We keep getting asked for an arm for people amputated right through the elbow joint, and we have nothing for them. Can you design a myoelectric above-elbow arm, with a powered elbow and a powered three-finger hand? Figure on 600 a year. The stump runs down to the elbow, so with the arm straight nothing of ours may sit between the socket's flanks more than 35 mm above the elbow axis. The flanks are 65 mm apart over the outside and take 2.5 mm rivets up to 90 mm above the axis. The prosthetist cuts back the socket's front for the bend. Two skin electrodes (27 x 18 x 10 mm, 4.8 to 8.4 V) and a changeover button sit in the socket wall.

It has to lift 0.5 kg at the fingertips, bend at least 120° and get from straight to fully bent within 3 s. It must hold 10 N m at the elbow with the power off, yet the wearer must be able to bend it with the other hand when the battery is flat. Fingertips: 90 N of pinch, at least 70 mm of opening, closing at 100 mm/s or better when empty. The palm should turn 80° each way and stay put; using the other hand for that is fine. Supply is 7.2 V nominal, no motor over 8 W, and the wearer swaps the battery one-handed.

Keep it under 1 kg with battery, under 85 mm wide at the elbow and under 380 mm from elbow axis to closed fingertips. It's daily wear under a sleeve with a glove on the hand, not for rain or washing. We have our own workshop with mills, lathes, printers, welding and a laminating bench, and the usual suppliers for sheet metal, castings, gears, mouldings, rubber, electronics and drives.

---

**What the elbow has to carry**

The worst lift is with the forearm level. The load, 0.5 kg at 333 mm, takes 1.6 N m. I estimate the hand at 0.27 kg and 0.27 m, which adds 0.7 N m, and the rest of the forearm at 0.43 kg and 0.08 m, which adds 0.3 N m. That makes about 2.7 N m, so I rate the drive at 3 N m.

Holding 10 N m without power needs a lock. Bending a dead arm by hand needs something that gives way above 10 N m. I set that slip at 12 N m, which is a push of 36 N at the fingertips.

**A drive with no room above the joint**

A drive in the upper arm is ruled out by the stump. It goes into the forearm and walks round a toothed wheel that the socket holds still. Two stainless straps, 11 x 2 mm, run up the socket's flanks with their inner faces 65 mm apart. At slip each carries 6 N m if they share evenly. Through a rivet hole the section modulus is 40 mm³, so the stress is 150 N/mm², below the 205 at which 304 starts to yield. Against the end stop the clutch can't spare them, and they yield at 16 N m, or 49 N at the fingertips; the buyer must name the load there, and the straps be sized for it.

A motor along the forearm needs a bevel pair. At 42 mm long it would start beyond the wheel and run into the battery's room. Set crosswise, parallel to the elbow shaft, it needs only spur gears and leaves the forearm ahead of it free for the pack and board.

**Gears, lock and slip clutch**

A self-locking worm would hold the load but waste more than half the power. I use a bought 22 mm, 8 W planetary motor with a roller back-lock in its head, then two spur stages: 62/14 and 45/12, together 16.6 to 1. The head gives 0.2 N m at 166 rpm. At 90 % efficiency that is 0.2 x 16.6 x 0.9 = 3 N m at 60°/s. The lock holds 0.8 x 16.6 = 13.3 N m, so the clutch slips first.

The clutch clamps the elbow wheel between two dry phenolic linings. Two nested disc springs press with 1540 N: 2 faces x 0.33 x 1540 N x 11.8 mm = 12 N m. Grease would ruin that friction, so the wheel and its pinion run on a dry MoS2 film.

At slip the wheel's teeth take 12 N m / 18 mm = 667 N. Over 8 mm of face at module 0.8, with a form factor of about 3, that is roughly 300 N/mm², so the gears are hobbed in 16MnCr5 and case-hardened. The countershaft's needle bearing sees about 670 N against 1220 N static. A bronze bush in a pinned bridge carries the outer end of the motor's pinion, because the 4 mm shaft would otherwise take the tooth force overhung.

Two microswitches on a cam end the travel at 0 and 135°. A hardened pin in the shaft's flange meets the ends of a groove in the cheek about 4° later and stops an arm that is forced too far.

As a thick stump can touch the forearm before 135°, the cam is milled in ten shapes, which end the powered bend at every 5° from 90 to 135°. None lower is needed: at 90° the forearm reaches 32 mm above the elbow axis, and the stump's room starts at 35 mm. The pin's stop stays at 139° with all of them. With the cams for 90 to 100°, an arm pushed by hand about 38° past its powered end presses both switches; the board then lets it straighten only.

**A wrist that stays where it is put**

A wrist motor would add mass and length for a movement that the other hand can make. The hand's hollow spigot turns in an acetal bush, clamped by a disc spring. With 300 N on two acetal faces, at a friction of 0.2 and mean radii near 9 and 10 mm, it resists with 1.1 N m. The load, 36 mm off the axis, asks for 0.2 N m. A pin in a groove stops it at 90° each way and protects the wires in the 7 mm bore.

**Opening wide with one motor**

With a fixed thumb, the fingers would have to swing 52° for 70 mm. I link the thumb to the fingers instead: 36° of finger and 29° of thumb open the tips about 79 mm.

At 90 N on the middle of the pads the fingers need 90 N x 81 mm = 7.3 N m. The thumb needs 90 N x 61 mm = 5.5 N m, which the link passes on almost one to one. The total is 12.8 N m with the pads together, and less when open. A two-speed, back-locked gear motor gives 0.85 N m in low gear; through 18.2 to 1 at 85 % that is 13.1 N m. High gear turns the fingers at 57°/s.

This motor also stands crosswise, beside the wrist, so all hand gears are spur gears and the palm stays open. The price is a housing that stands 17 mm out from the back of the hand.

Two 3 mm phenolic plates carry the pivots; they are light and can be routed. If sector, link and pinch forces all added up, a pivot would see about 1120 N, or 42 N/mm² in each plate with an even share. The digits are laser cut from 7075, with faced roots. The thumb's blade overlaps each finger's by 1.8 mm sideways, so the silicone pads have metal behind them.

**Skin, cheeks and how they are made**

Shell, dome, covers, battery frame and the pack's case and lid are ABS mouldings. At 600 sets a year I keep to simple tools: drafted walls, mostly 2 to 3 mm in the shell, and windows in the bay's floor through which the steel forms the catch. The two 7075 cheeks are milled, as the bearing seats and gear centres must agree. Plain pins and bushes are turned.

**Power and the lead across the elbow**

Two 880 mAh lithium cells in series give 6.4 to 8.4 V, which the electrodes take directly. The pack hooks under a lip and swings down. Pulling back the catch frees it, and a spring lifts it 5 mm for one hand to grasp. The board lies under the bay, limits motor current to 1.5 A and never runs both motors together.

The electrode lead leaves by a rounded slot in the dome. It has 104 mm from its clip to its anchor, 80 mm above the elbow axis, of which full bend uses 99 mm. In-line plugs for battery and hand close at the open wrist.

**Building and servicing it**

The elbow drive is built and its clutch set on the bench. It slides into the shell from the elbow end between four ribs and is screwed fast. The plugs are closed at the wrist and the finished hand goes in with four radial screws. The dome, straps and hub covers follow, then the pack. For service the hand comes off first, so that its plugs can be opened; the drive comes out after straps and dome.

**Check against the brief**

- Lift 0.5 kg: to be tested. On estimated masses it takes 2.7 of 3 N m without the glove, which leaves about 0.1 kg for that.
- Bend: met by the joint, 135° in 2.3 s, and in at most 2.7 s at 6.4 V; to be tested on the wearer. For a socket as thick as the forearm, its front must be cut back to about 75 mm above the axis at full bend, and a thick stump may touch the forearm sooner. Each arm is therefore built with the cam that, by the prosthetist's measure, ends the powered bend short of the stump; a wearer who needs that before 120° loses part of the bend asked for; whether that will do is still open with the buyer.
- Hold 10 N m unpowered: met at the 12 N m setting. How the dry linings keep it is to be tested.
- Bend by hand when flat: met, about 40 N at the fingertips with the forearm level.
- Pinch 90 N: to be tested, as the calculation leaves only 2 % in hand. It leaves out the glove's stiffness, which must be measured and the low gear's reduction raised to suit.
- Opening: met, 79 mm against 70.
- Closing speed: met at 7.2 V, about 115 mm/s when open and 140 near shut; to be tested with the pack nearly flat, as 6.4 V leaves only about 100 when open. If that fails, the high gear needs less reduction than 45:1.
- Palm: met, 90° each way against 80°, and held by 1.1 N m against the load's 0.2. How the acetal keeps its preload is to be tested.
- Supply: met with 7.2 V motors of 8 and 5 W; the two 3.7 V cells are nominally 7.4 V.
- One-handed battery change: to be tested with wearers.
- Mass: 870 g estimated, to be weighed.
- Width: met, 73 mm over the hubs against 85.
- Length: met, 340 mm to the closed fingertips against 380.
- Stump room: met by the dome, which ends 31 mm above the axis; missed by the electrode lead, whose anchor lies between the flanks. Before release the lead must leave the forearm beside a hub and run up the outside of the flank, as the 4 mm between dome and stump won't let its 6 mm cross when the arm bends. Its free length must then be worked out anew and tested. The model doesn't have this change yet: it still shows the lead anchored between the flanks.
- Socket: met, 65 mm between the straps, with 2.5 mm rivet holes up to 63 mm above the axis; one lead serves the electrodes and button in its wall.
- Daily wear: life not shown. The buyer must give moves a day and years of use; the wear of linings and dry teeth must then be worked out and run on a rig. The fit of sleeve and glove is to be tried.

Weak spots: nothing is sealed against water, and only the glove keeps dirt out of the hand. The hand finds its ends of travel from motor current alone. The battery frame is glued in, so a broken catch costs the shell; the catch must prove its life before release, or the frame be screwed in.

design.py (build123d, millimetres) builds the pieces and their assembly, and ends with product, the parts list, where each made piece names the folder of its shop programs. Its other words: bodies: what moves as one, the first standing still; joins: how the copies of a body hold; joints: a tree, each at 0 in the pose drawn; holds_by: the pair that keeps a setting, or hand, or load; stops: copies that meet at the end of a range; loops: pins that close a linkage; couples: gears, screws, belts and cables; followers: pushed along until they touch; cables: drawn only; order: each copy with the way it comes from, and how far; show: about six seconds of the product at work; stands: false if it is held, hung or bolted down; mounted: what a wall, door or bench holds; beside: lies by the product; part_of: the larger machine; yearly: how many are made in a year; spec: the ratings, loads, sizes and flows of such a product; turn: leaves its place by turning; drives: what moves each axis; tools: tool points with their payload. Part 1 of 3:

FILE: design.py
"""Myoelectric above-elbow arm: powered elbow, friction wrist, powered three-finger hand."""
import functools
import math

from build123d import *


# ---------------------------------------------------------------- axes
AXIS_Z = 32.6  # forearm axis above the floor
WRIST_X = 224  # elbow axis to the face that carries the hand
WRIST_ROLL = -12
ELBOW_RANGE, WRIST_RANGE, GRIP_RANGE = 135, 90, 36  # the tips open 79.5
GRIP_SQUEEZE = 0.5  # from the pads' touch to the closing stop

# ---------------------------------------------------------------- shell, dome, hubs, straps
SEAM_X, SHELL_END = -3.5, 221.2
RING_X, RING_PLAY = 210.5, 0.1  # the wrist ring's seat
# x, radius at the side and below, at the top, at the shoulders of the battery land
SHELL_ROWS = [(SEAM_X, 32.2, 32.2, 32.2), (10, 32.6, 32.3, 32.6), (28, 32.6, 30.7, 32.6), (48, 31.9, 28.8, 32.1), (72, 30, 27.4, 30.7),
              (97, 27.6, 26, 29.3), (122, 25.4, 24.6, 27.8), (136, 24.7, 24.4, 25.5), (152, 24.3, 24.3, 24.3), (SHELL_END, 23.8, 23.8, 23.8)]
ROOM_ROWS = [(SEAM_X - 1, 30.2, 30.2, 30.2), (10, 30, 29.9, 30), (28, 29.7, 28.2, 29.8), (48, 29.2, 26.3, 29.4), (72, 27.5, 24.9, 28.1),
             (97, 25.1, 23.5, 26.7), (122, 23, 22.6, 25.1), (136, 22.5, 22.3, 23.2), (152, 22.2, 22.1, 22.2), (RING_X, 21.4, 21.4, 21.4)]
RIB_Z, RIB_T, RIB_PLAY, RIB_STOP, RIB_L = 17.8, 1.2, 0.1, 2, 100  # four ribs guide and stop the cheeks' ears
LUG_R, LUG, PEG_D, PEG_L, PEG_ANGLE = 19, (2.2, 5), 1.9, 2, 225  # four lugs stop the wrist ring, and a peg on one clocks it
DOME_R, DOME_DEPTH, DOME_SHOULDER, DOME_WALL = 32.2, 27.5, 25.5, 2.2
DOME_BORE, DOME_LIP_R, DOME_LIP = 28.8, 30, 2
SLOT_Y, SLOT_W, SLOT_X, SLOT_Z, SLOT_EDGE = 12, 7.5, -11, 0, 0.8  # the lead's two slots: distance from the middle, width, front end, lower end, rounding
CASE_SCREW_ANGLES = (45, 135, 225, 315)
SHELL_SCREW_X, SHELL_SCREW_R = 5, 32.4
DOME_SCREW_X, DOME_SCREW_R = -7, 31.7
WRIST_SCREW_X, WRIST_SCREW_R = 215.5, 23.8
WRIST_SCREW_ANGLES = [WRIST_ROLL + 90 * k for k in range(4)]
HUB_D, HUB_FACE, HUB_DEPTH, HUB_WALL, HUB_GAP = 33, 36.5, 10, 2, 0.5
HUB_WASHER_D, HUB_WASHER_T, HUB_WASHER_NECK = 11.5, 0.9, 7  # it takes the hub screw's force past the cover
STRAP_W, STRAP_T, STRAP_L, STRAP_EYE = 11, 2, 76, 20
STRAP_HOLES, STRAP_HOLE_D = (25, 44, 63), 2.5  # for the socket's rivets
NOTCH_PLAY = 0.15  # on each side of a strap in its hub cover
STRAP_IN = HUB_FACE - HUB_WALL - STRAP_T
LEAD_D = 6

# ---------------------------------------------------------------- elbow drive; w runs along the elbow axis toward the viewer
GEAR_SHIFT, BACKLASH = 0.3, 0.06  # pinions are shifted out and wheels in
ELBOW_M, ELBOW_TEETH, COUNTER_PINION_TEETH = 0.8, 45, 12
FIRST_M, COUNTER_TEETH, ELBOW_PINION_TEETH = 0.5, 62, 14
COUNTER_X = ELBOW_M * (ELBOW_TEETH + COUNTER_PINION_TEETH) / 2
MOTOR_X = COUNTER_X + FIRST_M * (COUNTER_TEETH + ELBOW_PINION_TEETH) / 2
CHEEK_IN, CHEEK_T, EAR_T = 13, 6, 10
EAR_X, EAR_FOOT, EAR_TOP, EAR_STEP_X = 10, 13.5, 23, -1
SHELL_LAND, DOME_LAND = 29.8, 27.8  # the ears' bevels, from the forearm axis
MAIN_BEARING, COUNTER_BEARING = (8, 16, 5, 10.6), (6, 13, 5, 8.2)  # 688 and 686: bore, outside, width, inner ring
BEARING_OUT, BEARING_FLOAT = CHEEK_IN + MAIN_BEARING[2], 0.3  # the drive cheek's 688 locates the elbow shaft, and the other floats
NEEDLE_OD, NEEDLE_L, NEEDLE_D, NEEDLES, NEEDLE_WALL = 10, 6, 1.5, 12, 0.5  # HK0606, 1220 N static, carries 670 N at most; the 686 locates the countershaft
SIDE_GAP = 0.4  # between a cheek and what turns beside it
SPACER_X, SPACER_Z, SPACER_D, SPACER_PILOT, SPACER_PILOT_L = 27, 16, 7, 5, 1.5
SHAFT_D, SHAFT_END, SHAFT_HEX = 10, HUB_FACE - HUB_WALL - 0.4, 7  # the shaft ends short, so that the hub washer clamps strap and boss
BOSS_D, BOSS_NOSE, BOSS_NOSE_L = 14, 10.5, 6.5
# The wheel lies between the dry linings of a slip clutch, whose nut is set to 12 N m: 2 faces x 0.33 x 1540 N x 11.8.
CLUTCH_D, CLUTCH_SEAT, CLUTCH_FLATS, CLUTCH_FLANGE, LINING_T, PRESSURE_T = 32, 12, 10.2, 3.5, 1, 2
PRESSURE_BORE, PRESSURE_LEAD_IN = CLUTCH_SEAT + 0.1, 0.2  # the bore passes the nut's thread
CLUTCH_SPRING = (0.9, 1.15)  # two nested; thickness, height as fitted: 1.6 when free
CLUTCH_W, WHEEL_FACE = SIDE_GAP - CHEEK_IN, 8
WHEEL_W = CLUTCH_W + CLUTCH_FLANGE + LINING_T
PRESSURE_W = WHEEL_W + WHEEL_FACE + LINING_T
CLUTCH_SPRING_W = PRESSURE_W + PRESSURE_T
STOP_R, STOP_ANGLE, STOP_DEPTH, STOP_OVERRUN, STOP_PIN = 12, 180 + ELBOW_RANGE / 2, 3, 3, (4, 6)
FIRST_W, FIRST_FACE = -23.7, 4  # first stage, outside the drive cheek
COUNTER_SEAT, COUNTER_FLAT = 5.5, 4.8
ELBOW_MOTOR_D, ELBOW_MOTOR_L, ELBOW_HEAD_L, ELBOW_MOTOR_W = 22, 42, 20, -17
ELBOW_MOTOR_BOSS, ELBOW_MOTOR_PCD = 12, 17
MOTOR_SHAFT, MOTOR_FLAT = 4, 3.5  # of both gear heads
JOURNAL_D, JOURNAL_BUSH_D, BUSH_SEAT = 6, 8, 2.4  # of the hand shaft, and of the hub by which each motor's pinion has an outer bearing
BRIDGE_R, BRIDGE_BACK, BRIDGE_FOOT, BRIDGE_H, BRIDGE_ROOM = 11.2, -6, -2.6, 7.5, 9.4
DOWEL = (2, 6)  # DIN 1472: its grooved half grips, and its plain half locates
CAM_R, CAM_LOBE_R, CAM_BASE, CAM_W, CAM_FLAT = 7, 8.65, 114, 8.3, 9.5  # CAM_BASE: the angle of the base circle, which does not press a switch at all
CAM_T = CHEEK_IN - BEARING_FLOAT - CAM_W
SWITCH_L, SWITCH_H, SWITCH_T, SWITCH_BELOW, SWITCH_PITCH, SWITCH_HOLE = 12.8, 6.5, 5.8, 1.5, 6.5, 2  # the microswitch's case
SWITCH_PX, SWITCH_PD = -1.5, 1.6  # its plunger
SWITCH_TX, SWITCH_TERM_W, SWITCH_TERM_L, SWITCH_TERM_T = (-5.08, 0, 5.08), 1.2, 3.5, 0.5  # its terminals
LEVER_AT, LEVER_L, LEVER_W, LEVER_LIFT, LEVER_TRAVEL, ROLLER_D, ROLLER_RISE = (-5.4, 5.3), 10.8, 3.2, 12.5, 10.5, 4.8, 3.4  # its lever, which trips at 7.5 deg
SWITCH_AT, SWITCH_ANGLE, LEVER_SET = (-5, -20.4), 70, 7.8  # each switch from the elbow axis; LEVER_SET: its lever at the end of the range
SWITCH_FLOAT = 0.3  # the play of each switch's own two screws in the cheek, by which it is set against the cam
CLIP_AT, CLIP_ANGLE, CLIP_REACH, CLIP_T = (-8.6, 9.5), -30, 9.3, 0.8  # the clip aims the lead at the front end of its slot
TRAY_TOP, TRAY_T, TRAY_SCREWS, TRAY_SCREW_Y = -14.5, 1.5, (51.5, 61), CHEEK_IN + CHEEK_T / 2
STANDOFF_D, STANDOFF_L = 4.2, 5
BOARD_X, BOARD_L, BOARD_W, BOARD_T = 101, 62, 32, 1.6
BOARD_Z = TRAY_TOP - TRAY_T + STANDOFF_L
BOARD_HOLES = [(x, y) for x in (-16, 16) for y in (-11, 11)]
# width, depth and height of JST's side-entry sockets
PH2, GH3, GH5 = (7.9, 6, 5.5), (7, 4.1, 4.3), (9.5, 4.1, 4.3)
SOCKET_SET_BACK = 0.8
# the end of the board that it faces, y
SOCKETS = {"battery": (1, 6), "elbow": (-1, 10.2), "hand": (1, -6), "electrodes": (-1, -9.4), "limits": (-1, 0.8)}

# ---------------------------------------------------------------- battery; z = 0 on the crown of the land
BAY_X, BAY_Z, BAY_TILT, LAND_R = 85.3, 26.7, 3.2, 65
FLANGE_L, FLANGE_W, FLANGE_R, FLANGE_T = 75, 34, 3.5, 1.2
PACK_L, PACK_W, PACK_TOP, LID_T = 56, 26.4, -0.6, 1.5
CASE_H, CASE_WALL, PACK_PLAY, BAY_WALL, DRAFT = 21.5, 1.2, 0.25, 1.5, 1
CASE_TOP = PACK_TOP - LID_T
BAY_FLOOR = CASE_TOP - CASE_H
BAY_ROUND, PACK_ROUND = 0.8, 1.6  # the corners in the bay, and those outside the pack
CATCH_ROOM, CATCH_ROOM_W, CATCH_W, CATCH_T, BARB_W, BARB = 4.4, 21, 16, 1.5, 10, 0.8
CATCH_FLOOR, CATCH_STOP, BARB_Z = -20, 3, CASE_TOP + 0.2
NAIL_RIDGE = (0.8, 10, 0.6)  # on the catch
PACK_SLOPE, PACK_SWING = 5.7, 25  # the pack goes under the lip first, and its sloped end swings down past the catch
POWER_SWITCH_X, POWER_SWITCH_PITCH, POWER_SWITCH_TRAVEL = -23.5, 15, 3
CELL_L, CELL_W, CELL_T, CELL_X = 40, 23, 9, 0.8  # the two cells have 2.3 to swell into
EJECT_X, EJECT_D, EJECT_WIRE, EJECT_COILS, EJECT_FITTED, EJECT_FREE, EJECT_BOSS = 19, 5, 0.4, 4, 4, 9, 8  # 2.9 N lift the freed pack by 5
GATE_DIMPLE_D = 5
SEAL_L, SEAL_W, SEAL_T = 58.6, 20, 0.5  # closes the two windows that the mould leaves in the bay's floor
CONTACT_X, CONTACT_Y, CONTACT_BLOCK = -22.5, 4, (5, 14)
STUD_D, STUD_L, STUD_HEAD_D, STUD_HEAD = 3, 3.5, 4.5, 0.5

# ---------------------------------------------------------------- wrist; z runs along the forearm from the hand's face
FLANGE_D, SPIGOT_FLANGE = 47, 2.5
SPIGOT_D, SPIGOT_L, SPIGOT_THREAD, SPIGOT_BORE, PILOT_D, PILOT_L = 12, 24.5, 8.5, 7, 9, 2
RING_D, BUSH_D, BUSH_FLANGE_D, WASHER_D, WASHER_T = 42.2, 15, 22, 26, 1
RING_FRONT, RING_BACK = -SPIGOT_FLANGE - WASHER_T, RING_X - WRIST_X
RING_L = RING_FRONT - RING_BACK
WRIST_STOP_R, WRIST_GROOVE, RELIEF_D = 17.5, 2.4, 41
INLINE_D, INLINE_L, INLINE_NOSE = 6.5, 14, (4.5, 7)  # the in-line plugs, which pass the spigot's bore and the dome's slot
SLEEVE_D = SPIGOT_BORE + 0.3  # the soft sleeve on the hand's wires follows their plug into the bore
DISC_SPRING_OD, DISC_SPRING_ID, WRIST_SPRING = 25, 12.2, (0.7, 1.4)  # thickness, height: 1.6 when free, so 300 N, for 1.1 N m of friction
NUT_FLATS, NUT_T, SPIGOT_FLAT = 15, 3, 11
SPIGOT_FLAT_L = SPIGOT_L + RING_BACK - WASHER_T / 2

# ---------------------------------------------------------------- hand; x from the wrist face, y toward the fingers, z toward the front plate
PLATE_T, REAR_IN, FRONT_IN = 3, -5.5, 22
REAR_OUT, FRONT_OUT = REAR_IN - PLATE_T, FRONT_IN + PLATE_T
HAND_M, HAND_WHEEL_TEETH, HAND_PINION_TEETH = 0.5, 50, 14
SECTOR_M, SECTOR_TEETH, SECTOR_PINION_TEETH, SECTOR_ANGLE = 0.7, 61, 12, 44.5
HAND_MOTOR_X = 15.5
AXLE_X = HAND_MOTOR_X + HAND_M * (HAND_WHEEL_TEETH + HAND_PINION_TEETH) / 2
SECTOR_REACH = SECTOR_M * (SECTOR_TEETH + SECTOR_PINION_TEETH) / 2
FINGER_AT = (AXLE_X + SECTOR_REACH * math.cos(math.radians(SECTOR_ANGLE)), SECTOR_REACH * math.sin(math.radians(SECTOR_ANGLE)))
THUMB_AT = (48.5, -21.5)
CRANK, TAIL = (12.5, -7.5), (-15, 5)  # the link's pins, from the finger pivot and the thumb pivot
CRANK_AT, TAIL_AT = (FINGER_AT[0] + CRANK[0], FINGER_AT[1] + CRANK[1]), (THUMB_AT[0] + TAIL[0], THUMB_AT[1] + TAIL[1])
LINK_L, LINK_T, LINK_EYE, TAIL_STEP = math.dist(CRANK_AT, TAIL_AT), 2.5, 4.7, 5.3
LINK_ANGLE = math.degrees(math.atan2(CRANK_AT[1] - TAIL_AT[1], CRANK_AT[0] - TAIL_AT[0]))
FINGER_T, THUMB_T, SECTOR_T, ROOT_R = 6, 8, 5.6, 6.5  # at the roots, whose faces are machined
BLADE = 1  # a digit stands out beyond each face of its root, so that thumb and fingers oppose with metal
FINGER_STEP, THUMB_STEP = (21.5, -20), (8, -58)  # where the blade begins: distance from the pivot, direction
PINCH_AT, PINCH_ANGLE, PAD_T, PAD_GAP = (109, -36.4), -32, 1.5, 0.05  # the flat pads meet square to their way
FINGER_Z = (0, 14.4)
THUMB_Z = (sum(FINGER_Z) + FINGER_T - THUMB_T) / 2
LINK_Z, SECTOR_Z = FINGER_Z[0] + FINGER_T, FINGER_Z[1] - SECTOR_T
PIVOT_D, PIVOT_SPIGOT, PIVOT_BUSH_D, CROSS_PIN_D, LINK_BUSH_D = 6, 4.5, 8, 4, 6
AXLE_SEAT, AXLE_FLATS, AXLE_BUSH_OUT = 6.8, 6.1, 1
SHUT_R, SHUT_ANGLE, SHUT_SEAT, SHUT_PIN_L = 7.5, 139, 3.6, 6  # closing stop: a pin in the hand wheel meets its seat in the frame's shelf
SPRING_PIN_D, SPRING_PIN_WALL, SPRING_PIN_CHAMFER, SPRING_PIN_SLOT = 3, 0.6, 0.6, 0.36  # ISO 8752
FRAME_W, FRAME_WALL, COLUMN_X, COLUMN_Y = 28, 3, 9.5, 8
SHELF_Z, SHELF_TOP, PAD_X, SHELF_X = 14.5, 17, 17, 25.5
HAND_GEAR_Z, HAND_GEAR_FACE = 17.4, 3.5
FRONT_SCREWS = [(13.5, -10.3), (8.2, 0), (13.5, 10.3)]
REAR_SCREW_X, REAR_SCREW_Y, SPIGOT_SCREW_Y, SPIGOT_SCREW_Z = 4, 11.2, 11, 9
FRONT_DOWEL, REAR_DOWEL, DOWEL_OUT = (15, 6.7), (7.5, 11.4), 2  # a pair locates each plate
HOUSING_SCREW = (23, -12.8)
HAND_HEAD_D, HAND_HEAD_L, HAND_MOTOR_D, HAND_MOTOR_L = 20, 16, 17, 36
HAND_MOTOR_BOSS, HAND_MOTOR_PCD = 9, 15
HOUSING_D, HOUSING_BORE, HOUSING_H, HOUSING_FOOT, HOUSING_RIBS = 24, 21.2, 10, 2, 36
CAP_D, CAP_H, CAP_WALL, CAP_EDGE, CAP_GROOVE = 26, 7, 1.6, 2.6, 5
POST_FLATS, POST_STUD = 5, 6  # the post that clamps the rear plate and carries the cap
# a sleeve's sections, from the pivot: its two edges and its thickness
FINGER_SLEEVE = [((4.8, 6.1), (1.3, -11.4), 11), ((42, -8), (35.5, -22), 11), ((60.3, -30), (52, -38), 11), ((66.2, -52.8), (58.3, -52.8), 11), ((65.2, -56.8), (60, -56.8), 9.5)]
THUMB_SLEEVE = [((11, 0), (-4.5, -9.5), 13), ((21.5, -10), (15.5, -20), 13), ((36, -18.5), (33, -29), 13), ((40.5, -19), (40.5, -29.7), 13), ((61, -13.8), (61.6, -24), 13), ((64.2, -15), (64.2, -21.6), 11)]
SLEEVE_ROUND, CROSS_BOSS_D, CROSS_BOSS_H, CROSS_WELL_D, FLUTE_R, FLUTE_DEPTH = 0.34, 11, 0.5, 7.4, 1.7, 0.5
ELECTRODE, ELECTRODES_AT, BUTTON_AT, LEAD_PLUG_AT = (27, 18, 10), [(-190, -38), (-190, -14)], (-184, 8), (-138, -16)

# ---------------------------------------------------------------- fits
PRESS, SLIP, RUN, BOND, LEAD_IN = 0.03, 0.02, 0.04, 0.05, 0.3  # BOND: play for retaining compound
SEAT_GRIP, NEEDLE_GRIP = 0.006, 0.02  # M7 for the ball bearings' outer rings, R7 for the needle cup
GATE_ROOM, SHUT_OFF = 0.6, 3  # of mouldings: the room over a gate's stub, and the lean of a window's edges, where steel shuts on steel
CLEAR = {2: 2.2, 2.5: 2.7, 3: 3.2}
SUNK_HEAD, SUNK_SEAT = {2: 3.8, 3: 5.5}, {2: 4.4, 3: 6.3}  # ISO 7046, and its countersink to ISO 15065
PAN_HEAD = {2: (4, 1.6), 2.5: (5, 2.1), 3: (5.6, 2.4)}  # ISO 7045

UP = (Align.CENTER, Align.CENTER, Align.MIN)
DOWN = (Align.CENTER, Align.CENTER, Align.MAX)
FLIP = Rot(180, 0, 0)


# ================================================================ sketches that several pieces use
def polar(r, angle, centre=(0, 0)):
    return (centre[0] + r * math.cos(math.radians(angle)), centre[1] + r * math.sin(math.radians(angle)))


def radial(x, r, angle):
    """A place on the forearm's skin, turned about its axis from the top, with z pointing out."""
    return Rot(angle, 0, 0) * Pos(x, 0, r)


def outline(circles, z=0):
    """The face inside a line drawn anticlockwise round circles (x, y, r); a negative r is a hollow."""
    pairs = list(zip(circles, circles[1:] + circles[:1]))
    normals = [math.degrees(math.atan2(b[1] - a[1], b[0] - a[0]) - math.acos((a[2] - b[2]) / math.dist(a[:2], b[:2]))) for a, b in pairs]
    with BuildSketch(Plane.XY.offset(z)) as face:
        with BuildLine():
            for k, (a, b) in enumerate(pairs):
                before, after = normals[k - 1], normals[k]
                turn = (after - before) % 360 - (360 if a[2] < 0 else 0)
                ThreePointArc(polar(a[2], before, a), polar(a[2], before + turn / 2, a), polar(a[2], after, a))
                Line(polar(a[2], after, a), polar(b[2], after, b))
        make_face()
    return face.sketch


def stepped(steps, bore=0, start=0):
    """Half section (r, z) of a turned piece: steps of (diameter, length, edge break) upward from start, and a bore with lead-ins."""
    points, z = [], start
    for k, (d, length, *edge) in enumerate(steps):
        c = edge[0] if edge else LEAD_IN
        low, high = c and (k == 0 or steps[k - 1][0] < d - 2 * c), c and (k == len(steps) - 1 or steps[k + 1][0] < d - 2 * c)
        points += [(d / 2 - c, z), (d / 2, z + c)] if low else [(d / 2, z)]
        z += length
        points += [(d / 2, z - c), (d / 2 - c, z)] if high else [(d / 2, z)]
    c = 0.2 if bore else 0
    inside = [(bore / 2 + c, z), (bore / 2, z - c), (bore / 2, start + c), (bore / 2 + c, start)] if bore else [(0, z), (0, start)]
    return points + inside


def section(points):
    with BuildSketch(Plane.XZ) as half:
        Polygon(*points, align=None)
    return half.sketch


def tip_d(m, teeth):
    return round(m * (teeth + 2 + 2 * shift_of(teeth)), 2)


def shift_of(teeth):
    return GEAR_SHIFT if teeth < 17 else -GEAR_SHIFT


def tooth_gaps(m, teeth, z, turn=0):
    """The gaps of an involute gear, 20 degrees, with a tooth on +x before it is turned."""
    pitch, shift, pressure = m * teeth / 2, shift_of(teeth), math.radians(20)
    base, root, tip = pitch * math.cos(pressure), pitch + m * (shift - 1.25), pitch + m * (shift + 1) + 0.05
    involute = lambda a: math.tan(a) - a
    thick = m * (math.pi / 2 + 2 * shift * math.tan(pressure)) - BACKLASH / 2
    half_gap = lambda r: 180 / teeth - math.degrees(thick / (2 * pitch) + involute(pressure) - involute(math.acos(min(base / r, 1))))
    low = max(root, base)
    with BuildSketch() as gap:
        with BuildLine():
            for side in (-1, 1):
                flank = [polar(r, side * half_gap(r)) for r in (low, 0.6 * low + 0.4 * tip, tip)]
                ThreePointArc(*flank)
                if low > root:
                    Line(polar(root, side * half_gap(low)), flank[0])
            Line(polar(root, -half_gap(low)), polar(root, half_gap(low)))
            Polyline(polar(tip, -half_gap(tip)), (tip + 0.2, 0), polar(tip, half_gap(tip)))
        make_face()
    with BuildSketch(Plane.XY.offset(z)) as gaps:
        with PolarLocations(0, teeth, turn + 180 / teeth):
            add(gap.sketch)
    return gaps.sketch


def d_bore(d, flat, both=False):
    """A bore with a flat toward +x, or with two; flat is the size across."""
    with BuildSketch() as bore:
        Circle(d / 2)
        with Locations(*[((flat + d) / 2, 0), (-(flat + d) / 2, 0)] if both else [(flat, 0)]):
            Rectangle(d, d, mode=Mode.SUBTRACT)
    return bore.sketch


def meshed(turn, teeth, other, toward):
    """The angle of a gear that meshes with one turned by turn; toward is the direction from that one to it."""
    return toward + 180 + 180 / other - (turn - toward) * teeth / other


def turned(blank):
    with BuildPart() as piece:
        revolve(section(blank), Axis.Z)
    return piece.part


def arc_slot(r, middle, sweep, width, z):
    with BuildSketch(Plane.XY.offset(z)) as slot:
        SlotArc(CenterArc((0, 0), r, middle - sweep / 2, sweep, mode=Mode.PRIVATE), width)
    return slot.sketch


def sunk_hole(d, depth):
    """Clearance hole and seat of a countersunk screw whose face lies on z = 0."""
    head, hole = SUNK_SEAT[d] / 2, CLEAR[d] / 2
    with BuildPart() as seat:
        revolve(section([(0, 1), (head + 1, 1), (hole, hole - head), (hole, -depth), (0, -depth)]), Axis.Z)
    return seat.part


# ================================================================ skin
def between(rows, x):
    """The rows' sizes at x, on a curve that passes through them and never overshoots."""
    rates = [[(v - u) / (b[0] - a[0]) for u, v in zip(a, b)] for a, b in zip(rows, rows[1:])]
    slopes = [rates[0], *([2 * p * q / (p + q) if p * q > 0 else 0 for p, q in zip(a, b)] for a, b in zip(rates, rates[1:])), rates[-1]]
    k = max(i for i, row in enumerate(rows[:-1]) if row[0] <= x)
    h = rows[k + 1][0] - rows[k][0]
    t = (x - rows[k][0]) / h
    return [(1 + 2 * t) * (1 - t) ** 2 * a + t * (1 - t) ** 2 * h * p + t * t * (3 - 2 * t) * b + t * t * (t - 1) * h * q for a, b, p, q in zip(rows[k], rows[k + 1], slopes[k], slopes[k + 1])]


@functools.cache
def forearm_body(inside=False):
    """The shell's outer body, or the room in it: round below, with a crowned land above."""
    rows, count, sections = ROOM_ROWS if inside else SHELL_ROWS, 24, []
    for k in range(count + 1):
        x, side, top, shoulder = between(rows, rows[0][0] + (rows[-1][0] - rows[0][0]) * k / count)
        upper = [top, top + 0.25 * (shoulder - top), shoulder, side + 0.72 * (shoulder - side), side + 0.2 * (shoulder - side)]
        points = [(x, *polar(upper[abs(i)] if abs(i) < len(upper) else side, 90 + 18 * i)) for i in range(-10, 10)]
        sections.append(Wire([Edge.make_spline(points, periodic=True, parameters=list(range(21)))]))
    return Solid.make_loft(sections)


def hub_notches():
    """The shell's two cut-outs round the hub covers, open to the rear."""
    r = HUB_D / 2 + HUB_GAP
    with BuildPart() as notches:
        with BuildSketch(Plane.XZ):
            add(outline([(0, 0, r), (-12, r - 0.8, 1), (-12, 0.8 - r, 1)]))
        extrude(amount=HUB_FACE, both=True)
    return notches.part


def crown(drop):
    """All that lies under the land's crown, lowered by drop."""
    with BuildPart() as drum:
        with Locations((0, 0, -LAND_R)):
            Cylinder(LAND_R - drop, 2 * FLANGE_L, rotation=(0, 90, 0))
    return drum.part


def bay_plan(grow, z, catch=True):
    """The pack's bay, with or without the room for its catch, grown all round."""
    x, y = PACK_L / 2 + PACK_PLAY + grow, PACK_W / 2 + PACK_PLAY + grow
    with BuildSketch(Plane.XY.offset(z)) as plan:
        Rectangle(2 * x, 2 * y)
        if catch:
            with Locations((x, 0)):
                Rectangle(2 * CATCH_ROOM, CATCH_ROOM_W + 2 * grow)
        fillet([v for v in plan.vertices() if abs(v.Y) > y - 0.1 or v.X > x + 1], BAY_ROUND + grow)
    return plan.sketch


ON_LAND = Pos(BAY_X, 0, BAY_Z) * Rot(0, BAY_TILT, 0)


def bay_window():
    """The window for the battery frame, and the recess for its flange."""
    with BuildPart() as recess:
        with BuildSketch(Plane.XY.offset(-6)):
            RectangleRounded(FLANGE_L + 0.5, FLANGE_W + 0.5, FLANGE_R + 0.25)
        extrude(amount=10)
        add(crown(FLANGE_T), mode=Mode.SUBTRACT)
    with BuildPart() as window:
        with Locations((BAY_X - 0.2, 0, BAY_Z - 9)):
            add(extrude(bay_plan(BAY_WALL + 0.4, 0), 12, mode=Mode.PRIVATE))
        add(ON_LAND * recess.part)
    return window.part


def shell_room():
    """The room in the shell, less its ribs."""
    ear = CHEEK_IN + EAR_T
    with BuildPart() as room:
        add(forearm_body(inside=True))
        for x, w, length in ((EAR_STEP_X, ear + 2 * RIB_PLAY, 2 * EAR_X), (EAR_X + RIB_PLAY, ear - RIB_STOP, RIB_L)):
            with BuildSketch(Plane.YZ.offset(x)) as ribs:
                with GridLocations(2 * w + 10, 2 * RIB_Z + RIB_T, 2, 2):
                    Rectangle(10, RIB_T + 0.3 * (x > 0))
            extrude(ribs.sketch, length, taper=-DRAFT * 0.6, mode=Mode.SUBTRACT)
        with BuildSketch(Plane.YZ.offset(RING_X)) as lugs:
            with PolarLocations(LUG_R + 1, 4, WRIST_ROLL + PEG_ANGLE):
                Rectangle(*LUG[::-1])
        extrude(lugs.sketch, -LUG[1], taper=DRAFT, mode=Mode.SUBTRACT)
    return room.part


def ring_seat():
    """The bore for the wrist ring."""
    with BuildPart() as seat:
        with BuildSketch(Plane.YZ.offset(RING_X)):
            Circle(RING_D / 2 + RING_PLAY)
        extrude(amount=SHELL_END + 1 - RING_X, taper=-DRAFT * 0.6)
    return seat.part


def make_shell(drilled=True):
    with BuildPart() as shell:
        add(forearm_body())
        add(shell_room(), mode=Mode.SUBTRACT)
        add(ring_seat(), mode=Mode.SUBTRACT)
        with BuildSketch(Plane.YZ.offset(RING_X)):
            with Locations(polar(LUG_R, WRIST_ROLL + PEG_ANGLE)):
                Circle(PEG_D / 2)
        extrude(amount=PEG_L, taper=2 * DRAFT)
        add(hub_notches(), mode=Mode.SUBTRACT)
        add(bay_window(), mode=Mode.SUBTRACT)
        if drilled:
            with Locations(*[radial(SHELL_SCREW_X, SHELL_SCREW_R, a) for a in CASE_SCREW_ANGLES], *[radial(WRIST_SCREW_X, WRIST_SCREW_R, a) for a in WRIST_SCREW_ANGLES]):
                add(sunk_hole(3, 4), mode=Mode.SUBTRACT)
    return shell.part


def dome_body(inside=False):
    """The dome's outer body or its room: a shoulder arc that runs into a flatter crown."""
    wall, off = DOME_WALL * inside, DOME_R - DOME_SHOULDER
    crown_r = (DOME_DEPTH ** 2 + off ** 2 - DOME_SHOULDER ** 2) / (2 * (DOME_DEPTH - DOME_SHOULDER))
    blend = 180 - math.degrees(math.atan2(off, crown_r - DOME_DEPTH))
    centre, r = (SEAM_X, off), DOME_SHOULDER - wall
    bore_end = DOME_BORE - 0.15
    start = 180 - math.degrees(math.asin((bore_end - off) / r)) if inside else 90
    front = SEAM_X + (DOME_LIP + 1) * inside
    with BuildPart() as body:
        with BuildSketch():
            with BuildLine():
                CenterArc(centre, r, start, blend - start)
                CenterArc((SEAM_X - DOME_DEPTH + crown_r, 0), crown_r - wall, blend, 180 - blend)
                Polyline((SEAM_X - DOME_DEPTH + wall, 0), (front, 0), *[(front, DOME_BORE)] * inside, polar(r, start, centre))
            make_face()
        revolve(axis=Axis.X)
        if inside:  # flat pads under the screws
            with Locations(*[radial(DOME_SCREW_X, DOME_LAND + 0.1, a) * Rot(0, -0.6, 0) for a in CASE_SCREW_ANGLES]):
                Box(20, 16, 3, align=UP, mode=Mode.SUBTRACT)
    return body.part


def lead_slots():
    with BuildPart() as slots:
        for y in (-SLOT_Y, SLOT_Y):
            with BuildSketch(Plane.YZ.offset(SLOT_X)) as mouth:
                with Locations((y, SLOT_Z + 20)):
                    Rectangle(SLOT_W, 40)
            extrude(mouth.sketch, -DOME_DEPTH, taper=-DRAFT)
        fillet([e for e in slots.edges() if e.center().X > SLOT_X - DOME_DEPTH + 1 and e.center().Z < SLOT_Z + 30], SLOT_W / 2 - 0.5)
    return slots.part


def make_dome(drilled=True):
    with BuildPart() as dome:
        add(dome_body())
        with Locations(Plane.YZ.offset(SEAM_X)):
            Cylinder(DOME_LIP_R, DOME_LIP, align=UP)  # lip that centres it in the shell
        add(dome_body(inside=True), mode=Mode.SUBTRACT)
        Cylinder(HUB_D / 2 + HUB_GAP, 2 * HUB_FACE, rotation=(90, 0, 0), mode=Mode.SUBTRACT)
        add(lead_slots(), mode=Mode.SUBTRACT)
        skin = dome_body().shell()
        fillet([e for e in dome.edges(Select.LAST) if abs(e.center().Y) < SLOT_Y + SLOT_W and skin.distance_to(e @ 0.5) < 0.01], SLOT_EDGE)  # the lead slides over these edges
        if drilled:
            with Locations(*[radial(DOME_SCREW_X, DOME_SCREW_R, a) for a in CASE_SCREW_ANGLES]):
                add(sunk_hole(3, 5), mode=Mode.SUBTRACT)
    return dome.part


def strap_notch():
    """The strap's way out of the hub cover, which turns the cover with it."""
    low, high = (STRAP_W / 2 + NOTCH_PLAY + depth * math.tan(math.radians(SHUT_OFF)) for depth in (HUB_DEPTH - HUB_WALL, 0))
    with BuildPart() as notch:
        with BuildSketch(Plane.YZ):
            Polygon((-low, -HUB_DEPTH), (low, -HUB_DEPTH), (high, -HUB_WALL), (-high, -HUB_WALL), align=None)
        extrude(amount=-HUB_D)
    return notch.part


def make_hub_cover():
    with BuildPart() as cover:
        with BuildSketch(Plane.XY.offset(-HUB_DEPTH)):
            Circle(HUB_D / 2)
        extrude(amount=HUB_DEPTH, taper=DRAFT)
        fillet(cover.edges().group_by(Axis.Z)[-1], 1.2)
        with BuildSketch(Plane.XY.offset(-HUB_DEPTH)):
            Circle(HUB_D / 2 - HUB_WALL + 0.2)
        extrude(amount=HUB_DEPTH - HUB_WALL, taper=DRAFT, mode=Mode.SUBTRACT)
        fillet(cover.edges(Select.LAST).group_by(Axis.Z)[-1], HUB_WALL / 2)
        add(strap_notch(), mode=Mode.SUBTRACT)
        with Locations(Pos(0, 0, -HUB_WALL) * FLIP):
            CounterBoreHole(HUB_WASHER_NECK / 2 + BOND, HUB_WASHER_D / 2 + BOND, HUB_WASHER_T, HUB_WALL)
    return cover.part


HUB_WASHER_BLANK = stepped([(HUB_WASHER_D, HUB_WASHER_T, 0), (HUB_WASHER_NECK, HUB_WALL - HUB_WASHER_T, 0)], CLEAR[3], -HUB_WALL)


def make_hub_washer():
    with BuildPart() as washer:
        revolve(section(HUB_WASHER_BLANK), Axis.Z)
        add(sunk_hole(3, HUB_WALL), mode=Mode.SUBTRACT)
    return washer.part


def strap_plan():
    neck = -math.sqrt((STRAP_EYE / 2 + 3) ** 2 - (STRAP_W / 2 + 3) ** 2) - 0.2
    with BuildSketch() as plan:
        add(outline([(0, 0, STRAP_EYE / 2), (neck, STRAP_W / 2 + 3, -3), (2 - STRAP_L, STRAP_W / 2 - 2, 2), (2 - STRAP_L, 2 - STRAP_W / 2, 2), (neck, -STRAP_W / 2 - 3, -3)]))
        Circle(SHAFT_HEX / 2 - 0.1, mode=Mode.SUBTRACT)  # the broach's pilot
        with Locations(*[(-x, 0) for x in STRAP_HOLES]):
            Circle(STRAP_HOLE_D / 2, mode=Mode.SUBTRACT)
    return plan.sketch


def make_strap():
    with BuildPart() as strap:
        extrude(strap_plan(), STRAP_T)
        with BuildSketch():  # its own hexagon clocks it on the shaft, and on the mandrel on which its boss is welded to it
            RegularPolygon(SHAFT_HEX / 2, 6, major_radius=False)
        extrude(amount=STRAP_T, mode=Mode.SUBTRACT)
    return strap.part


# ================================================================ elbow drive
BOSS_L = STRAP_IN - BEARING_OUT
BOSS_BLANK = stepped([(BOSS_NOSE, BOSS_NOSE_L), (BOSS_D, BOSS_L - BOSS_NOSE_L)], SHAFT_HEX)


def make_strap_boss():
    with BuildPart() as boss:
        revolve(section(BOSS_BLANK), Axis.Z)
        with BuildSketch():
            RegularPolygon(SHAFT_HEX / 2, 6, major_radius=False)
        extrude(amount=BOSS_L, mode=Mode.SUBTRACT)
    return boss.part


ELBOW_SHAFT_BLANK = stepped([(MAIN_BEARING[0], SHAFT_END - CHEEK_IN), (SHAFT_D, SIDE_GAP, 0), (CLUTCH_D, CLUTCH_FLANGE), (CLUTCH_SEAT - SLIP, CLUTCH_SPRING_W - WHEEL_W + LINING_T, 0),
                             (CLUTCH_SEAT, CAM_W - CLUTCH_SPRING_W), (SHAFT_D - BOND, CHEEK_IN - CAM_W), (MAIN_BEARING[0], SHAFT_END - CHEEK_IN)], start=-SHAFT_END)
SHAFT_HEX_L, SHAFT_TAP = SHAFT_END - BEARING_OUT + 0.2, 9.5
# one for the cam and two for the pressure plate: distance from the axis, lower end, sides
SHAFT_FLATS = [(CAM_FLAT - SHAFT_D / 2 - SLIP, CAM_W, (1,)), ((CLUTCH_FLATS - RUN) / 2, PRESSURE_W - LINING_T / 2, (1, -1))]


def make_elbow_shaft():
    with BuildPart() as shaft:
        revolve(section(ELBOW_SHAFT_BLANK), Axis.Z)
        ends = (Plane.XY.offset(SHAFT_END), Plane(FLIP).offset(SHAFT_END))
        with BuildSketch(*ends):
            Circle(SHAFT_D / 2)
            RegularPolygon((SHAFT_HEX - SLIP) / 2, 6, major_radius=False, mode=Mode.SUBTRACT)
        extrude(amount=-SHAFT_HEX_L, mode=Mode.SUBTRACT)
        with Locations(*ends):
            Hole(1.5, SHAFT_TAP)
        with Locations(*[(s * (x + SHAFT_D / 2), 0, w) for x, w, sides in SHAFT_FLATS for s in sides]):
            Box(SHAFT_D, SHAFT_D, 2 * CHEEK_IN, align=UP, mode=Mode.SUBTRACT)
        with Locations(polar(STOP_R, STOP_ANGLE)):
            Hole((STOP_PIN[0] - SLIP) / 2)
    return shaft.part


def make_elbow_wheel():
    with BuildPart() as wheel:
        revolve(section(stepped([(tip_d(ELBOW_M, ELBOW_TEETH), WHEEL_FACE, 0)], CLUTCH_SEAT)), Axis.Z)
        extrude(tooth_gaps(ELBOW_M, ELBOW_TEETH, 0), WHEEL_FACE, mode=Mode.SUBTRACT)
    return wheel.part


def make_clutch_lining():
    with BuildPart() as lining:
        Cylinder(CLUTCH_D / 2, LINING_T, align=UP)
        Hole(CLUTCH_SEAT / 2 + 0.15)
    return lining.part


def make_pressure_plate():  # it slides on two flats of the shaft, so that nothing slips at springs or nut
    with BuildPart() as plate:
        Cylinder(CLUTCH_D / 2, PRESSURE_T, align=UP)
        extrude(d_bore(PRESSURE_BORE, CLUTCH_FLATS, both=True), PRESSURE_T, mode=Mode.SUBTRACT)
        chamfer([edge for face in plate.faces().filter_by(Plane.XY) for edge in face.inner_wires()[0].edges()], PRESSURE_LEAD_IN)
    return plate.part


COUNTER_PINION_W = (WHEEL_W - 0.4, WHEEL_W + WHEEL_FACE + 0.4)
COUNTER_BODY = COUNTER_BEARING[3] - 0.3
COUNTERSHAFT_BLANK = stepped([(COUNTER_SEAT - BOND, FIRST_FACE), (COUNTER_BEARING[0], CLUTCH_W - FIRST_W - FIRST_FACE, 0), (COUNTER_BODY, COUNTER_PINION_W[0] - CLUTCH_W, 0),
                              (tip_d(ELBOW_M, COUNTER_PINION_TEETH), COUNTER_PINION_W[1] - COUNTER_PINION_W[0], 0), (COUNTER_BODY, CHEEK_IN - COUNTER_PINION_W[1]), (COUNTER_BEARING[0], COUNTER_BEARING[2])], start=FIRST_W)


def make_countershaft():
    with BuildPart() as shaft:
        revolve(section(COUNTERSHAFT_BLANK), Axis.Z)
        extrude(tooth_gaps(ELBOW_M, COUNTER_PINION_TEETH, COUNTER_PINION_W[0]), COUNTER_PINION_W[1] - COUNTER_PINION_W[0], mode=Mode.SUBTRACT)
        with Locations((COUNTER_FLAT - SLIP, 0, FIRST_W)):
            Box(COUNTER_SEAT, 2 * COUNTER_SEAT, FIRST_FACE, align=UP, mode=Mode.SUBTRACT)
    return shaft.part


# module, teeth, face, bore, size across its flat or flats, two flats, length of the hub that runs in a bush
COUNTER_WHEEL = (FIRST_M, COUNTER_TEETH, FIRST_FACE, COUNTER_SEAT, COUNTER_FLAT, False, 0)
ELBOW_PINION = (FIRST_M, ELBOW_PINION_TEETH, FIRST_FACE + 0.4, MOTOR_SHAFT + BOND, MOTOR_FLAT + BOND, False, BUSH_SEAT)
HAND_WHEEL = (HAND_M, HAND_WHEEL_TEETH, HAND_GEAR_FACE, AXLE_SEAT, AXLE_FLATS, True, 0)
HAND_PINION = (HAND_M, HAND_PINION_TEETH, HAND_GEAR_FACE + 1, MOTOR_SHAFT + BOND, MOTOR_FLAT + BOND, False, BUSH_SEAT + 0.1)


def gear_steps(m, teeth, face, hub):
    return [(tip_d(m, teeth), face, 0)] + [(JOURNAL_D - RUN, hub, 0.2)] * (hub > 0)


def spur_gear(m, teeth, face, bore, flat, both, hub):
    with BuildPart() as gear:
        revolve(section(stepped(gear_steps(m, teeth, face, hub))), Axis.Z)
        extrude(tooth_gaps(m, teeth, 0), face, mode=Mode.SUBTRACT)
        extrude(d_bore(bore, flat, both), face + hub, mode=Mode.SUBTRACT)
    return gear.part


def make_counter_wheel():
    return spur_gear(*COUNTER_WHEEL)


def make_elbow_pinion():
    return spur_gear(*ELBOW_PINION)


PINION_BUSH_BLANK = stepped([(JOURNAL_BUSH_D + PRESS, BUSH_SEAT, 0.2)], JOURNAL_D)


def make_pinion_bush():  # it takes over half of the tooth force, and all of its moment, off the gear head's shaft
    return turned(PINION_BUSH_BLANK)


# from the motor's axis; none lies under the counter wheel
BRIDGE_SCREWS, BRIDGE_DOWELS = ([polar(ELBOW_MOTOR_PCD / 2, a) for a in angles] for angles in ((-90, 0, 90), (-45, 45)))


def bridge_plan():
    with BuildSketch() as plan:
        Circle(BRIDGE_R)
        with Locations((BRIDGE_BACK - BRIDGE_R, 0)):
            Rectangle(2 * BRIDGE_R, 2 * BRIDGE_R, mode=Mode.SUBTRACT)
        fillet(plan.vertices().filter_by_position(Axis.X, -BRIDGE_R, 0), 2)
    return plan.sketch


def bridge_room():
    """Room for the pinion and the counter wheel's rim."""
    with BuildSketch() as room:
        SlotCenterPoint((BRIDGE_FOOT, 0), (0, 0), BRIDGE_ROOM)
        with Locations((BRIDGE_FOOT - 5, 0)):
            RectangleRounded(10, 2 * BRIDGE_R + 8, 3.5)
    return room.sketch


def make_pinion_bridge():
    with BuildPart() as bridge:
        extrude(bridge_plan(), BRIDGE_H)
        extrude(bridge_room(), BRIDGE_H - BUSH_SEAT, mode=Mode.SUBTRACT)
        Hole(JOURNAL_BUSH_D / 2)
        with Locations(*BRIDGE_DOWELS):
            Hole(DOWEL[0] / 2)
        with Locations(*[(x, y, BRIDGE_H) for x, y in BRIDGE_SCREWS]):
            add(sunk_hole(2, BRIDGE_H), mode=Mode.SUBTRACT)
    return bridge.part


def cheek_plan(up):
    """A cheek seen from outside; up is +1 or -1, the way of its y that points to the battery side."""
    toe = TRAY_SCREWS[1] + 1.5
    circles = [(0, 0, 18.5), (2 - EAR_X, 2 - EAR_TOP, 2), (EAR_X - 2, 2 - EAR_TOP, 2), (SPACER_X, -SPACER_Z, 4.5), (SPACER_X + 8, TRAY_TOP - 3.2, -3.2), (toe, TRAY_TOP + 2, 2), (toe, -8.5, 2), (57.6, -3.3, -3.2),
               (MOTOR_X, 0, 12.6), (SPACER_X, SPACER_Z, 4.5), (EAR_X - 2, EAR_TOP - 2, 2), (2 - EAR_X, EAR_TOP - 2, 2)]
    return outline([(x, up * y, r) for x, y, r in circles[::up]])


def ear_place(x, r, side):
    """On an ear's bevel, with z along its screw."""
    return Pos(0, 0, -CHEEK_IN) * radial(x, r, side * 45)


# the bearings' seats: x, bore, depth, bore of the lip
DRIVE_SEATS = [(0, MAIN_BEARING[1] - SEAT_GRIP, MAIN_BEARING[2], MAIN_BEARING[1] - 2.5), (COUNTER_X, NEEDLE_OD - NEEDLE_GRIP, CHEEK_T, None)]
SWITCH_SEATS = [(0, MAIN_BEARING[1] + SLIP, MAIN_BEARING[2] + BEARING_FLOAT, MAIN_BEARING[1] - 2.5), (COUNTER_X, COUNTER_BEARING[1] - SEAT_GRIP, COUNTER_BEARING[2], COUNTER_BEARING[1] - 2)]
EAR_TAP, TRAY_TAP = 7.4, 6.1


def cheek(up, seats):
    """What both cheeks have: z = 0 is the inner face."""
    with BuildPart() as plate:
        extrude(cheek_plan(up), EAR_T)
        with BuildSketch(Plane.XY.offset(CHEEK_T)):
            Rectangle(200, 100)
            with Locations((0, EAR_FOOT + 10), (0, -EAR_FOOT - 10)):
                Rectangle(2 * EAR_X, 20, mode=Mode.SUBTRACT)
        extrude(amount=EAR_T, mode=Mode.SUBTRACT)
        for side in (-1, 1):
            with Locations(ear_place(0, SHELL_LAND, side)):
                Box(60, 30, 10, align=UP, mode=Mode.SUBTRACT)
            with Locations(ear_place(EAR_STEP_X - 15, DOME_LAND, side)):
                Box(30, 30, 10, align=UP, mode=Mode.SUBTRACT)
            with Locations(ear_place(SHELL_SCREW_X, SHELL_LAND, side), ear_place(DOME_SCREW_X, DOME_LAND, side)):
                Hole(1.5, EAR_TAP)
        for x, bore, depth, lip in seats:
            with Locations(Pos(x, 0) * FLIP):
                CounterBoreHole(lip / 2, bore / 2, depth) if lip else Hole(bore / 2)
                CounterSinkHole(bore / 4, bore / 2 + LEAD_IN, 1, 90)
        for y in (-SPACER_Z, SPACER_Z):
            with Locations(Pos(SPACER_X, y) * FLIP):
                Hole(SPACER_PILOT / 2, SPACER_PILOT_L + 0.3)
            with Locations((SPACER_X, y, CHEEK_T)):
                add(sunk_hole(3, CHEEK_T), mode=Mode.SUBTRACT)
        with Locations(*[Pos(x, up * TRAY_TOP, CHEEK_T / 2) * Rot(up * 90, 0, 0) for x in TRAY_SCREWS]):
            Hole(1.25, TRAY_TAP)
    return plate.part


def stop_groove():
    return arc_slot(STOP_R, 180, ELBOW_RANGE + 2 * STOP_OVERRUN, STOP_PIN[0] + 0.4, 0)


def make_drive_cheek():
    with BuildPart() as plate:
        add(cheek(-1, DRIVE_SEATS))
        with Locations(Pos(MOTOR_X, 0) * FLIP):
            CounterBoreHole(ELBOW_MOTOR_BOSS / 2, ELBOW_MOTOR_D / 2 + 0.2, -ELBOW_MOTOR_W - CHEEK_IN)
            with Locations(*BRIDGE_SCREWS):
                Hole(CLEAR[2] / 2)
            with Locations(*BRIDGE_DOWELS):
                Hole((DOWEL[0] + SLIP) / 2)
        extrude(stop_groove(), STOP_DEPTH, mode=Mode.SUBTRACT)  # its ends are the hard stops
    return plate.part


# the extension switch stands on its base, and the flexion switch lies turned over across from it
SWITCH_PLACES = [side * Rot(0, 0, SWITCH_ANGLE) * Pos(*SWITCH_AT) for side in (Pos(0, 0, CHEEK_IN - SWITCH_T), Pos(0, 0, CHEEK_IN) * FLIP)]
SWITCH_SCREWS = [tuple((place * Pos(s * SWITCH_PITCH / 2, 0)).position)[:2] for place in SWITCH_PLACES for s in (-1, 1)]


def make_switch_cheek():
    with BuildPart() as plate:
        add(cheek(1, SWITCH_SEATS))
        with Locations((MOTOR_X, 0)):
            Hole(ELBOW_MOTOR_D / 2 + 0.2)
        with Locations(*SWITCH_SCREWS):
            Hole(SWITCH_HOLE / 2 + SWITCH_FLOAT)
        with Locations(CLIP_AT):
            Hole(CLEAR[2.5] / 2)
    return plate.part


SPACER_BLANK = stepped([(SPACER_PILOT - RUN, SPACER_PILOT_L), (SPACER_D, 2 * CHEEK_IN), (SPACER_PILOT - RUN, SPACER_PILOT_L)], start=-CHEEK_IN - SPACER_PILOT_L)
END_TAP = 7.5


def make_case_spacer():
    with BuildPart() as spacer:
        revolve(section(SPACER_BLANK), Axis.Z)
        with Locations(*[end * Pos(0, 0, CHEEK_IN + SPACER_PILOT_L) for end in (Pos(), FLIP)]):
            Hole(1.5, END_TAP)
    return spacer.part


def cam_plan(bend):
    """The base circle faces away from the stop pin; from each of its ends a straight ramp rises to the dwell, the flexion switch's sooner for a smaller bend."""
    ramp, start = math.degrees(math.acos(CAM_R / CAM_LOBE_R)), STOP_ANGLE - 180 - CAM_BASE / 2
    sweep = CAM_BASE - (ELBOW_RANGE - bend)
    with BuildSketch() as plan:
        with BuildLine():
            base = CenterArc((0, 0), CAM_R, start, sweep)
            dwell = CenterArc((0, 0), CAM_LOBE_R, start + sweep + ramp, 360 - sweep - 2 * ramp)
            Line(base @ 1, dwell @ 0)
            Line(dwell @ 1, base @ 0)
        make_face()
        add(d_bore(SHAFT_D, CAM_FLAT), mode=Mode.SUBTRACT)
        fillet([v for v in plan.vertices() if v.X > 0 and math.hypot(v.X, v.Y) < CAM_R - 1], 1.6)
    return plan.sketch


def make_limit_cam(bend=ELBOW_RANGE):  # bend: where the powered bend ends; made for every 5 deg from 90 to 135, to suit the stump
    with BuildPart() as cam:
        extrude(cam_plan(bend), CAM_T)
    return cam.part


def make_board_tray():
    wide, narrow, front = CHEEK_IN + CHEEK_T + 0.5, 15, BOARD_X + 21
    with BuildPart() as tray:
        half = [(TRAY_SCREWS[0] - 1, 2 - wide, 2), (TRAY_SCREWS[1] + 2, 2 - wide, 2), (TRAY_SCREWS[1] + 14, -narrow - 5, -5), (front - 3, 3 - narrow, 3)]
        extrude(outline(half + [(x, -y, r) for x, y, r in half[::-1]]), TRAY_T)
        with BuildSketch():
            with Locations((66, 0), (BOARD_X - 2, 0)):
                SlotOverall(26, 14)
        extrude(amount=TRAY_T, mode=Mode.SUBTRACT)
        with Locations(*[(x, s * TRAY_SCREW_Y) for x in TRAY_SCREWS for s in (-1, 1)]):
            Hole(CLEAR[2.5] / 2)
        with Locations(*[(BOARD_X + x, y) for x, y in BOARD_HOLES]):
            Hole(STANDOFF_D / 2)
    return tray.part


def make_controller():
    with BuildPart() as board:
        with BuildSketch():
            Rectangle(BOARD_L, BOARD_W)
        extrude(amount=BOARD_T)
        with Locations(*BOARD_HOLES):
            Hole(CLEAR[2.5] / 2)
    return board.part


# ================================================================ battery
CATCH_X = PACK_L / 2 + PACK_PLAY  # the catch's face
BAY_BOTTOM = BAY_FLOOR - BAY_WALL
WINDOW_LEAN = (BARB_Z - BAY_BOTTOM) * math.tan(math.radians(SHUT_OFF))

FLOOR_WINDOWS = [(1, 2.2, BARB_W), (-1, 1.1, BARB_W + 1)]  # end of the bay; reach and width at the top


def window_taper(width):
    """All that lies between the two leaning sides of a window, under barb and lip."""
    with BuildPart() as taper:
        with BuildSketch(Plane.YZ):
            Polygon((-width / 2 - WINDOW_LEAN, BAY_BOTTOM), (width / 2 + WINDOW_LEAN, BAY_BOTTOM), (width / 2, BARB_Z), (-width / 2, BARB_Z), align=None)
        extrude(amount=PACK_L, both=True)
    return taper.part


def floor_window(side, reach, width):
    """The way by which the mould reaches the underside of the barb (side +1) or of the lip (side -1)."""
    corners = [(CATCH_X - reach - WINDOW_LEAN, BAY_BOTTOM), (CATCH_X + 0.18, BAY_BOTTOM), (CATCH_X - 0.05, BARB_Z), (CATCH_X - reach, BARB_Z)]
    with BuildPart() as window:
        with BuildSketch(Plane.XZ):
            Polygon(*[(side * x, z) for x, z in corners[::side]], align=None)
        extrude(amount=width, both=True)
        add(window_taper(width), mode=Mode.INTERSECT)
    return window.part


def bay_body():
    """The outside of the walls round pack and catch."""
    with BuildPart() as body:
        extrude(bay_plan(BAY_WALL, 1), CATCH_FLOOR - BAY_WALL - 1, taper=DRAFT * 0.6)
        extrude(bay_plan(BAY_WALL, 1, catch=False), BAY_BOTTOM - 1, taper=DRAFT * 0.6)
    return body.part


def bay_room():
    """The room for pack and catch, with all its corners rounded."""
    with BuildPart() as room:
        for x, width, floor in ((0, PACK_W + 2 * PACK_PLAY, BAY_FLOOR), (CATCH_ROOM, CATCH_ROOM_W, CATCH_FLOOR)):
            with BuildPart() as pocket:
                with BuildSketch(Plane.XY.offset(1)):
                    with Locations((x, 0)):
                        Rectangle(2 * CATCH_X, width)
                extrude(amount=floor - 1, taper=DRAFT * 0.6)
                fillet([e for e in pocket.edges() if e.center().Z < 0], BAY_ROUND)
    return room.part


def spring_well():
    """The eject spring's well, whose foot grips the end coil."""
    with BuildPart() as well:
        with Locations((EJECT_X, 0, BAY_FLOOR - EJECT_FITTED)):
            Cylinder(EJECT_D / 2 - PRESS, 1, align=UP)
        with Locations((EJECT_X, 0, BAY_FLOOR)):
            Cone(EJECT_D / 2 + 0.2, EJECT_D / 2 + 0.3, EJECT_FITTED - 1, align=DOWN)
    return well.part


def gate_dimple():
    """Room in the bay's floor for the stub of the pack's gate."""
    with BuildPart() as dimple:
        with Locations((0, 0, BAY_FLOOR)):
            Cone(GATE_DIMPLE_D / 2, GATE_DIMPLE_D / 2 + GATE_ROOM, GATE_ROOM, align=DOWN)
    return dimple.part


def make_battery_frame():
    with BuildPart() as frame:
        with BuildSketch(Plane.XY.offset(-6)):
            RectangleRounded(FLANGE_L, FLANGE_W, FLANGE_R)
        extrude(amount=7)
        add(crown(FLANGE_T), mode=Mode.SUBTRACT)
        add(bay_body())
        add(crown(0), mode=Mode.INTERSECT)
        add(bay_room(), mode=Mode.SUBTRACT)
        with BuildSketch(Plane.XY.offset(CATCH_FLOOR)):
            with Locations((CATCH_X + CATCH_T / 2, 0)):
                Rectangle(CATCH_T + 0.2, CATCH_W + 0.2)
        extrude(amount=PACK_TOP - CATCH_FLOOR, taper=DRAFT * 0.6)  # the catch's spring tongue
        with BuildSketch(Plane.XY.offset(PACK_TOP)):
            with Locations((CATCH_X + CATCH_T - 0.6, 0)):
                RectangleRounded(*NAIL_RIDGE[:2], 0.3)
        extrude(amount=NAIL_RIDGE[2], taper=5 * DRAFT)
        with BuildSketch(Plane.XY.offset(CATCH_FLOOR)):
            with Locations((CATCH_X + CATCH_STOP + 1, 0)):
                Rectangle(2.4, 1.3)
        extrude(amount=CASE_TOP - 1 - CATCH_FLOOR, taper=DRAFT * 0.6)  # stop that saves the tongue from being pulled too far
        with Locations((CATCH_X + 0.2, 0, CATCH_FLOOR)):
            face = Box(0.8, CATCH_W, BARB_Z - CATCH_FLOOR, align=UP, mode=Mode.PRIVATE)
        add(face & window_taper(BARB_W))  # face under the barb, drafted the other way
        for window in FLOOR_WINDOWS:
            add(floor_window(*window), mode=Mode.SUBTRACT)
        with BuildSketch(Plane.XZ):  # the catch's barb, and the fixed lip across from it
            tip = PACK_L / 2 - BARB
            Polygon((tip, BARB_Z), (CATCH_X + 0.5, BARB_Z), (CATCH_X + 0.5, PACK_TOP), (CATCH_X + 0.1, PACK_TOP), (tip, BARB_Z + 0.3), align=None)
            mirror(about=Plane.YZ)
        extrude(amount=BARB_W / 2, both=True)
        with Locations((CONTACT_X, 0, BAY_FLOOR)):
            Box(*CONTACT_BLOCK, BAY_WALL, align=DOWN, mode=Mode.SUBTRACT)
        with Locations((EJECT_X, 0, BAY_FLOOR)):
            Cone(EJECT_BOSS / 2 - 0.1, EJECT_BOSS / 2, EJECT_FITTED + CASE_WALL, align=DOWN)
        add(spring_well(), mode=Mode.SUBTRACT)
        add(gate_dimple(), mode=Mode.SUBTRACT)
    return frame.part


def make_bay_seal():
    with BuildPart() as seal:
        with BuildSketch():
            RectangleRounded(SEAL_L, SEAL_W, 1)
            with Locations((CONTACT_X, 0)):
                Rectangle(*[size + 0.4 for size in CONTACT_BLOCK], mode=Mode.SUBTRACT)
            with Locations((EJECT_X, 0)):
                Circle(EJECT_BOSS / 2 + 0.2, mode=Mode.SUBTRACT)
        extrude(amount=SEAL_T)
    return seal.part


def make_eject_spring():
    with BuildPart() as spring:
        Cylinder(EJECT_D / 2, EJECT_FITTED, align=UP)
        Hole(EJECT_D / 2 - EJECT_WIRE)
    return spring.part


def pack_body(wall):
    """The pack's case, or with its wall the room in it."""
    with BuildPart() as body:
        for depth in (0, CASE_H - wall):
            draft, slope = depth * math.tan(math.radians(DRAFT * 0.6)), PACK_SLOPE * depth / CASE_H
            with BuildSketch(Plane.XY.offset(-depth)):
                with Locations(((draft - slope) / 2, 0)):
                    Rectangle(PACK_L - 2 * wall - draft - slope, PACK_W - 2 * (wall + draft))
        loft(ruled=True)
        fillet([e for e in body.edges() if e.center().Z < -1], wall / 2 if wall else PACK_ROUND)
    return body.part


def make_pack_case():
    with BuildPart() as case:
        add(pack_body(0))
        add(pack_body(CASE_WALL), mode=Mode.SUBTRACT)
        with Locations(*[Pos(CONTACT_X, s * CONTACT_Y, -CASE_H) * FLIP for s in (-1, 1)]):
            CounterBoreHole(STUD_D / 2, STUD_HEAD_D / 2 + 0.1, STUD_HEAD, CASE_WALL + 0.5)
    return case.part
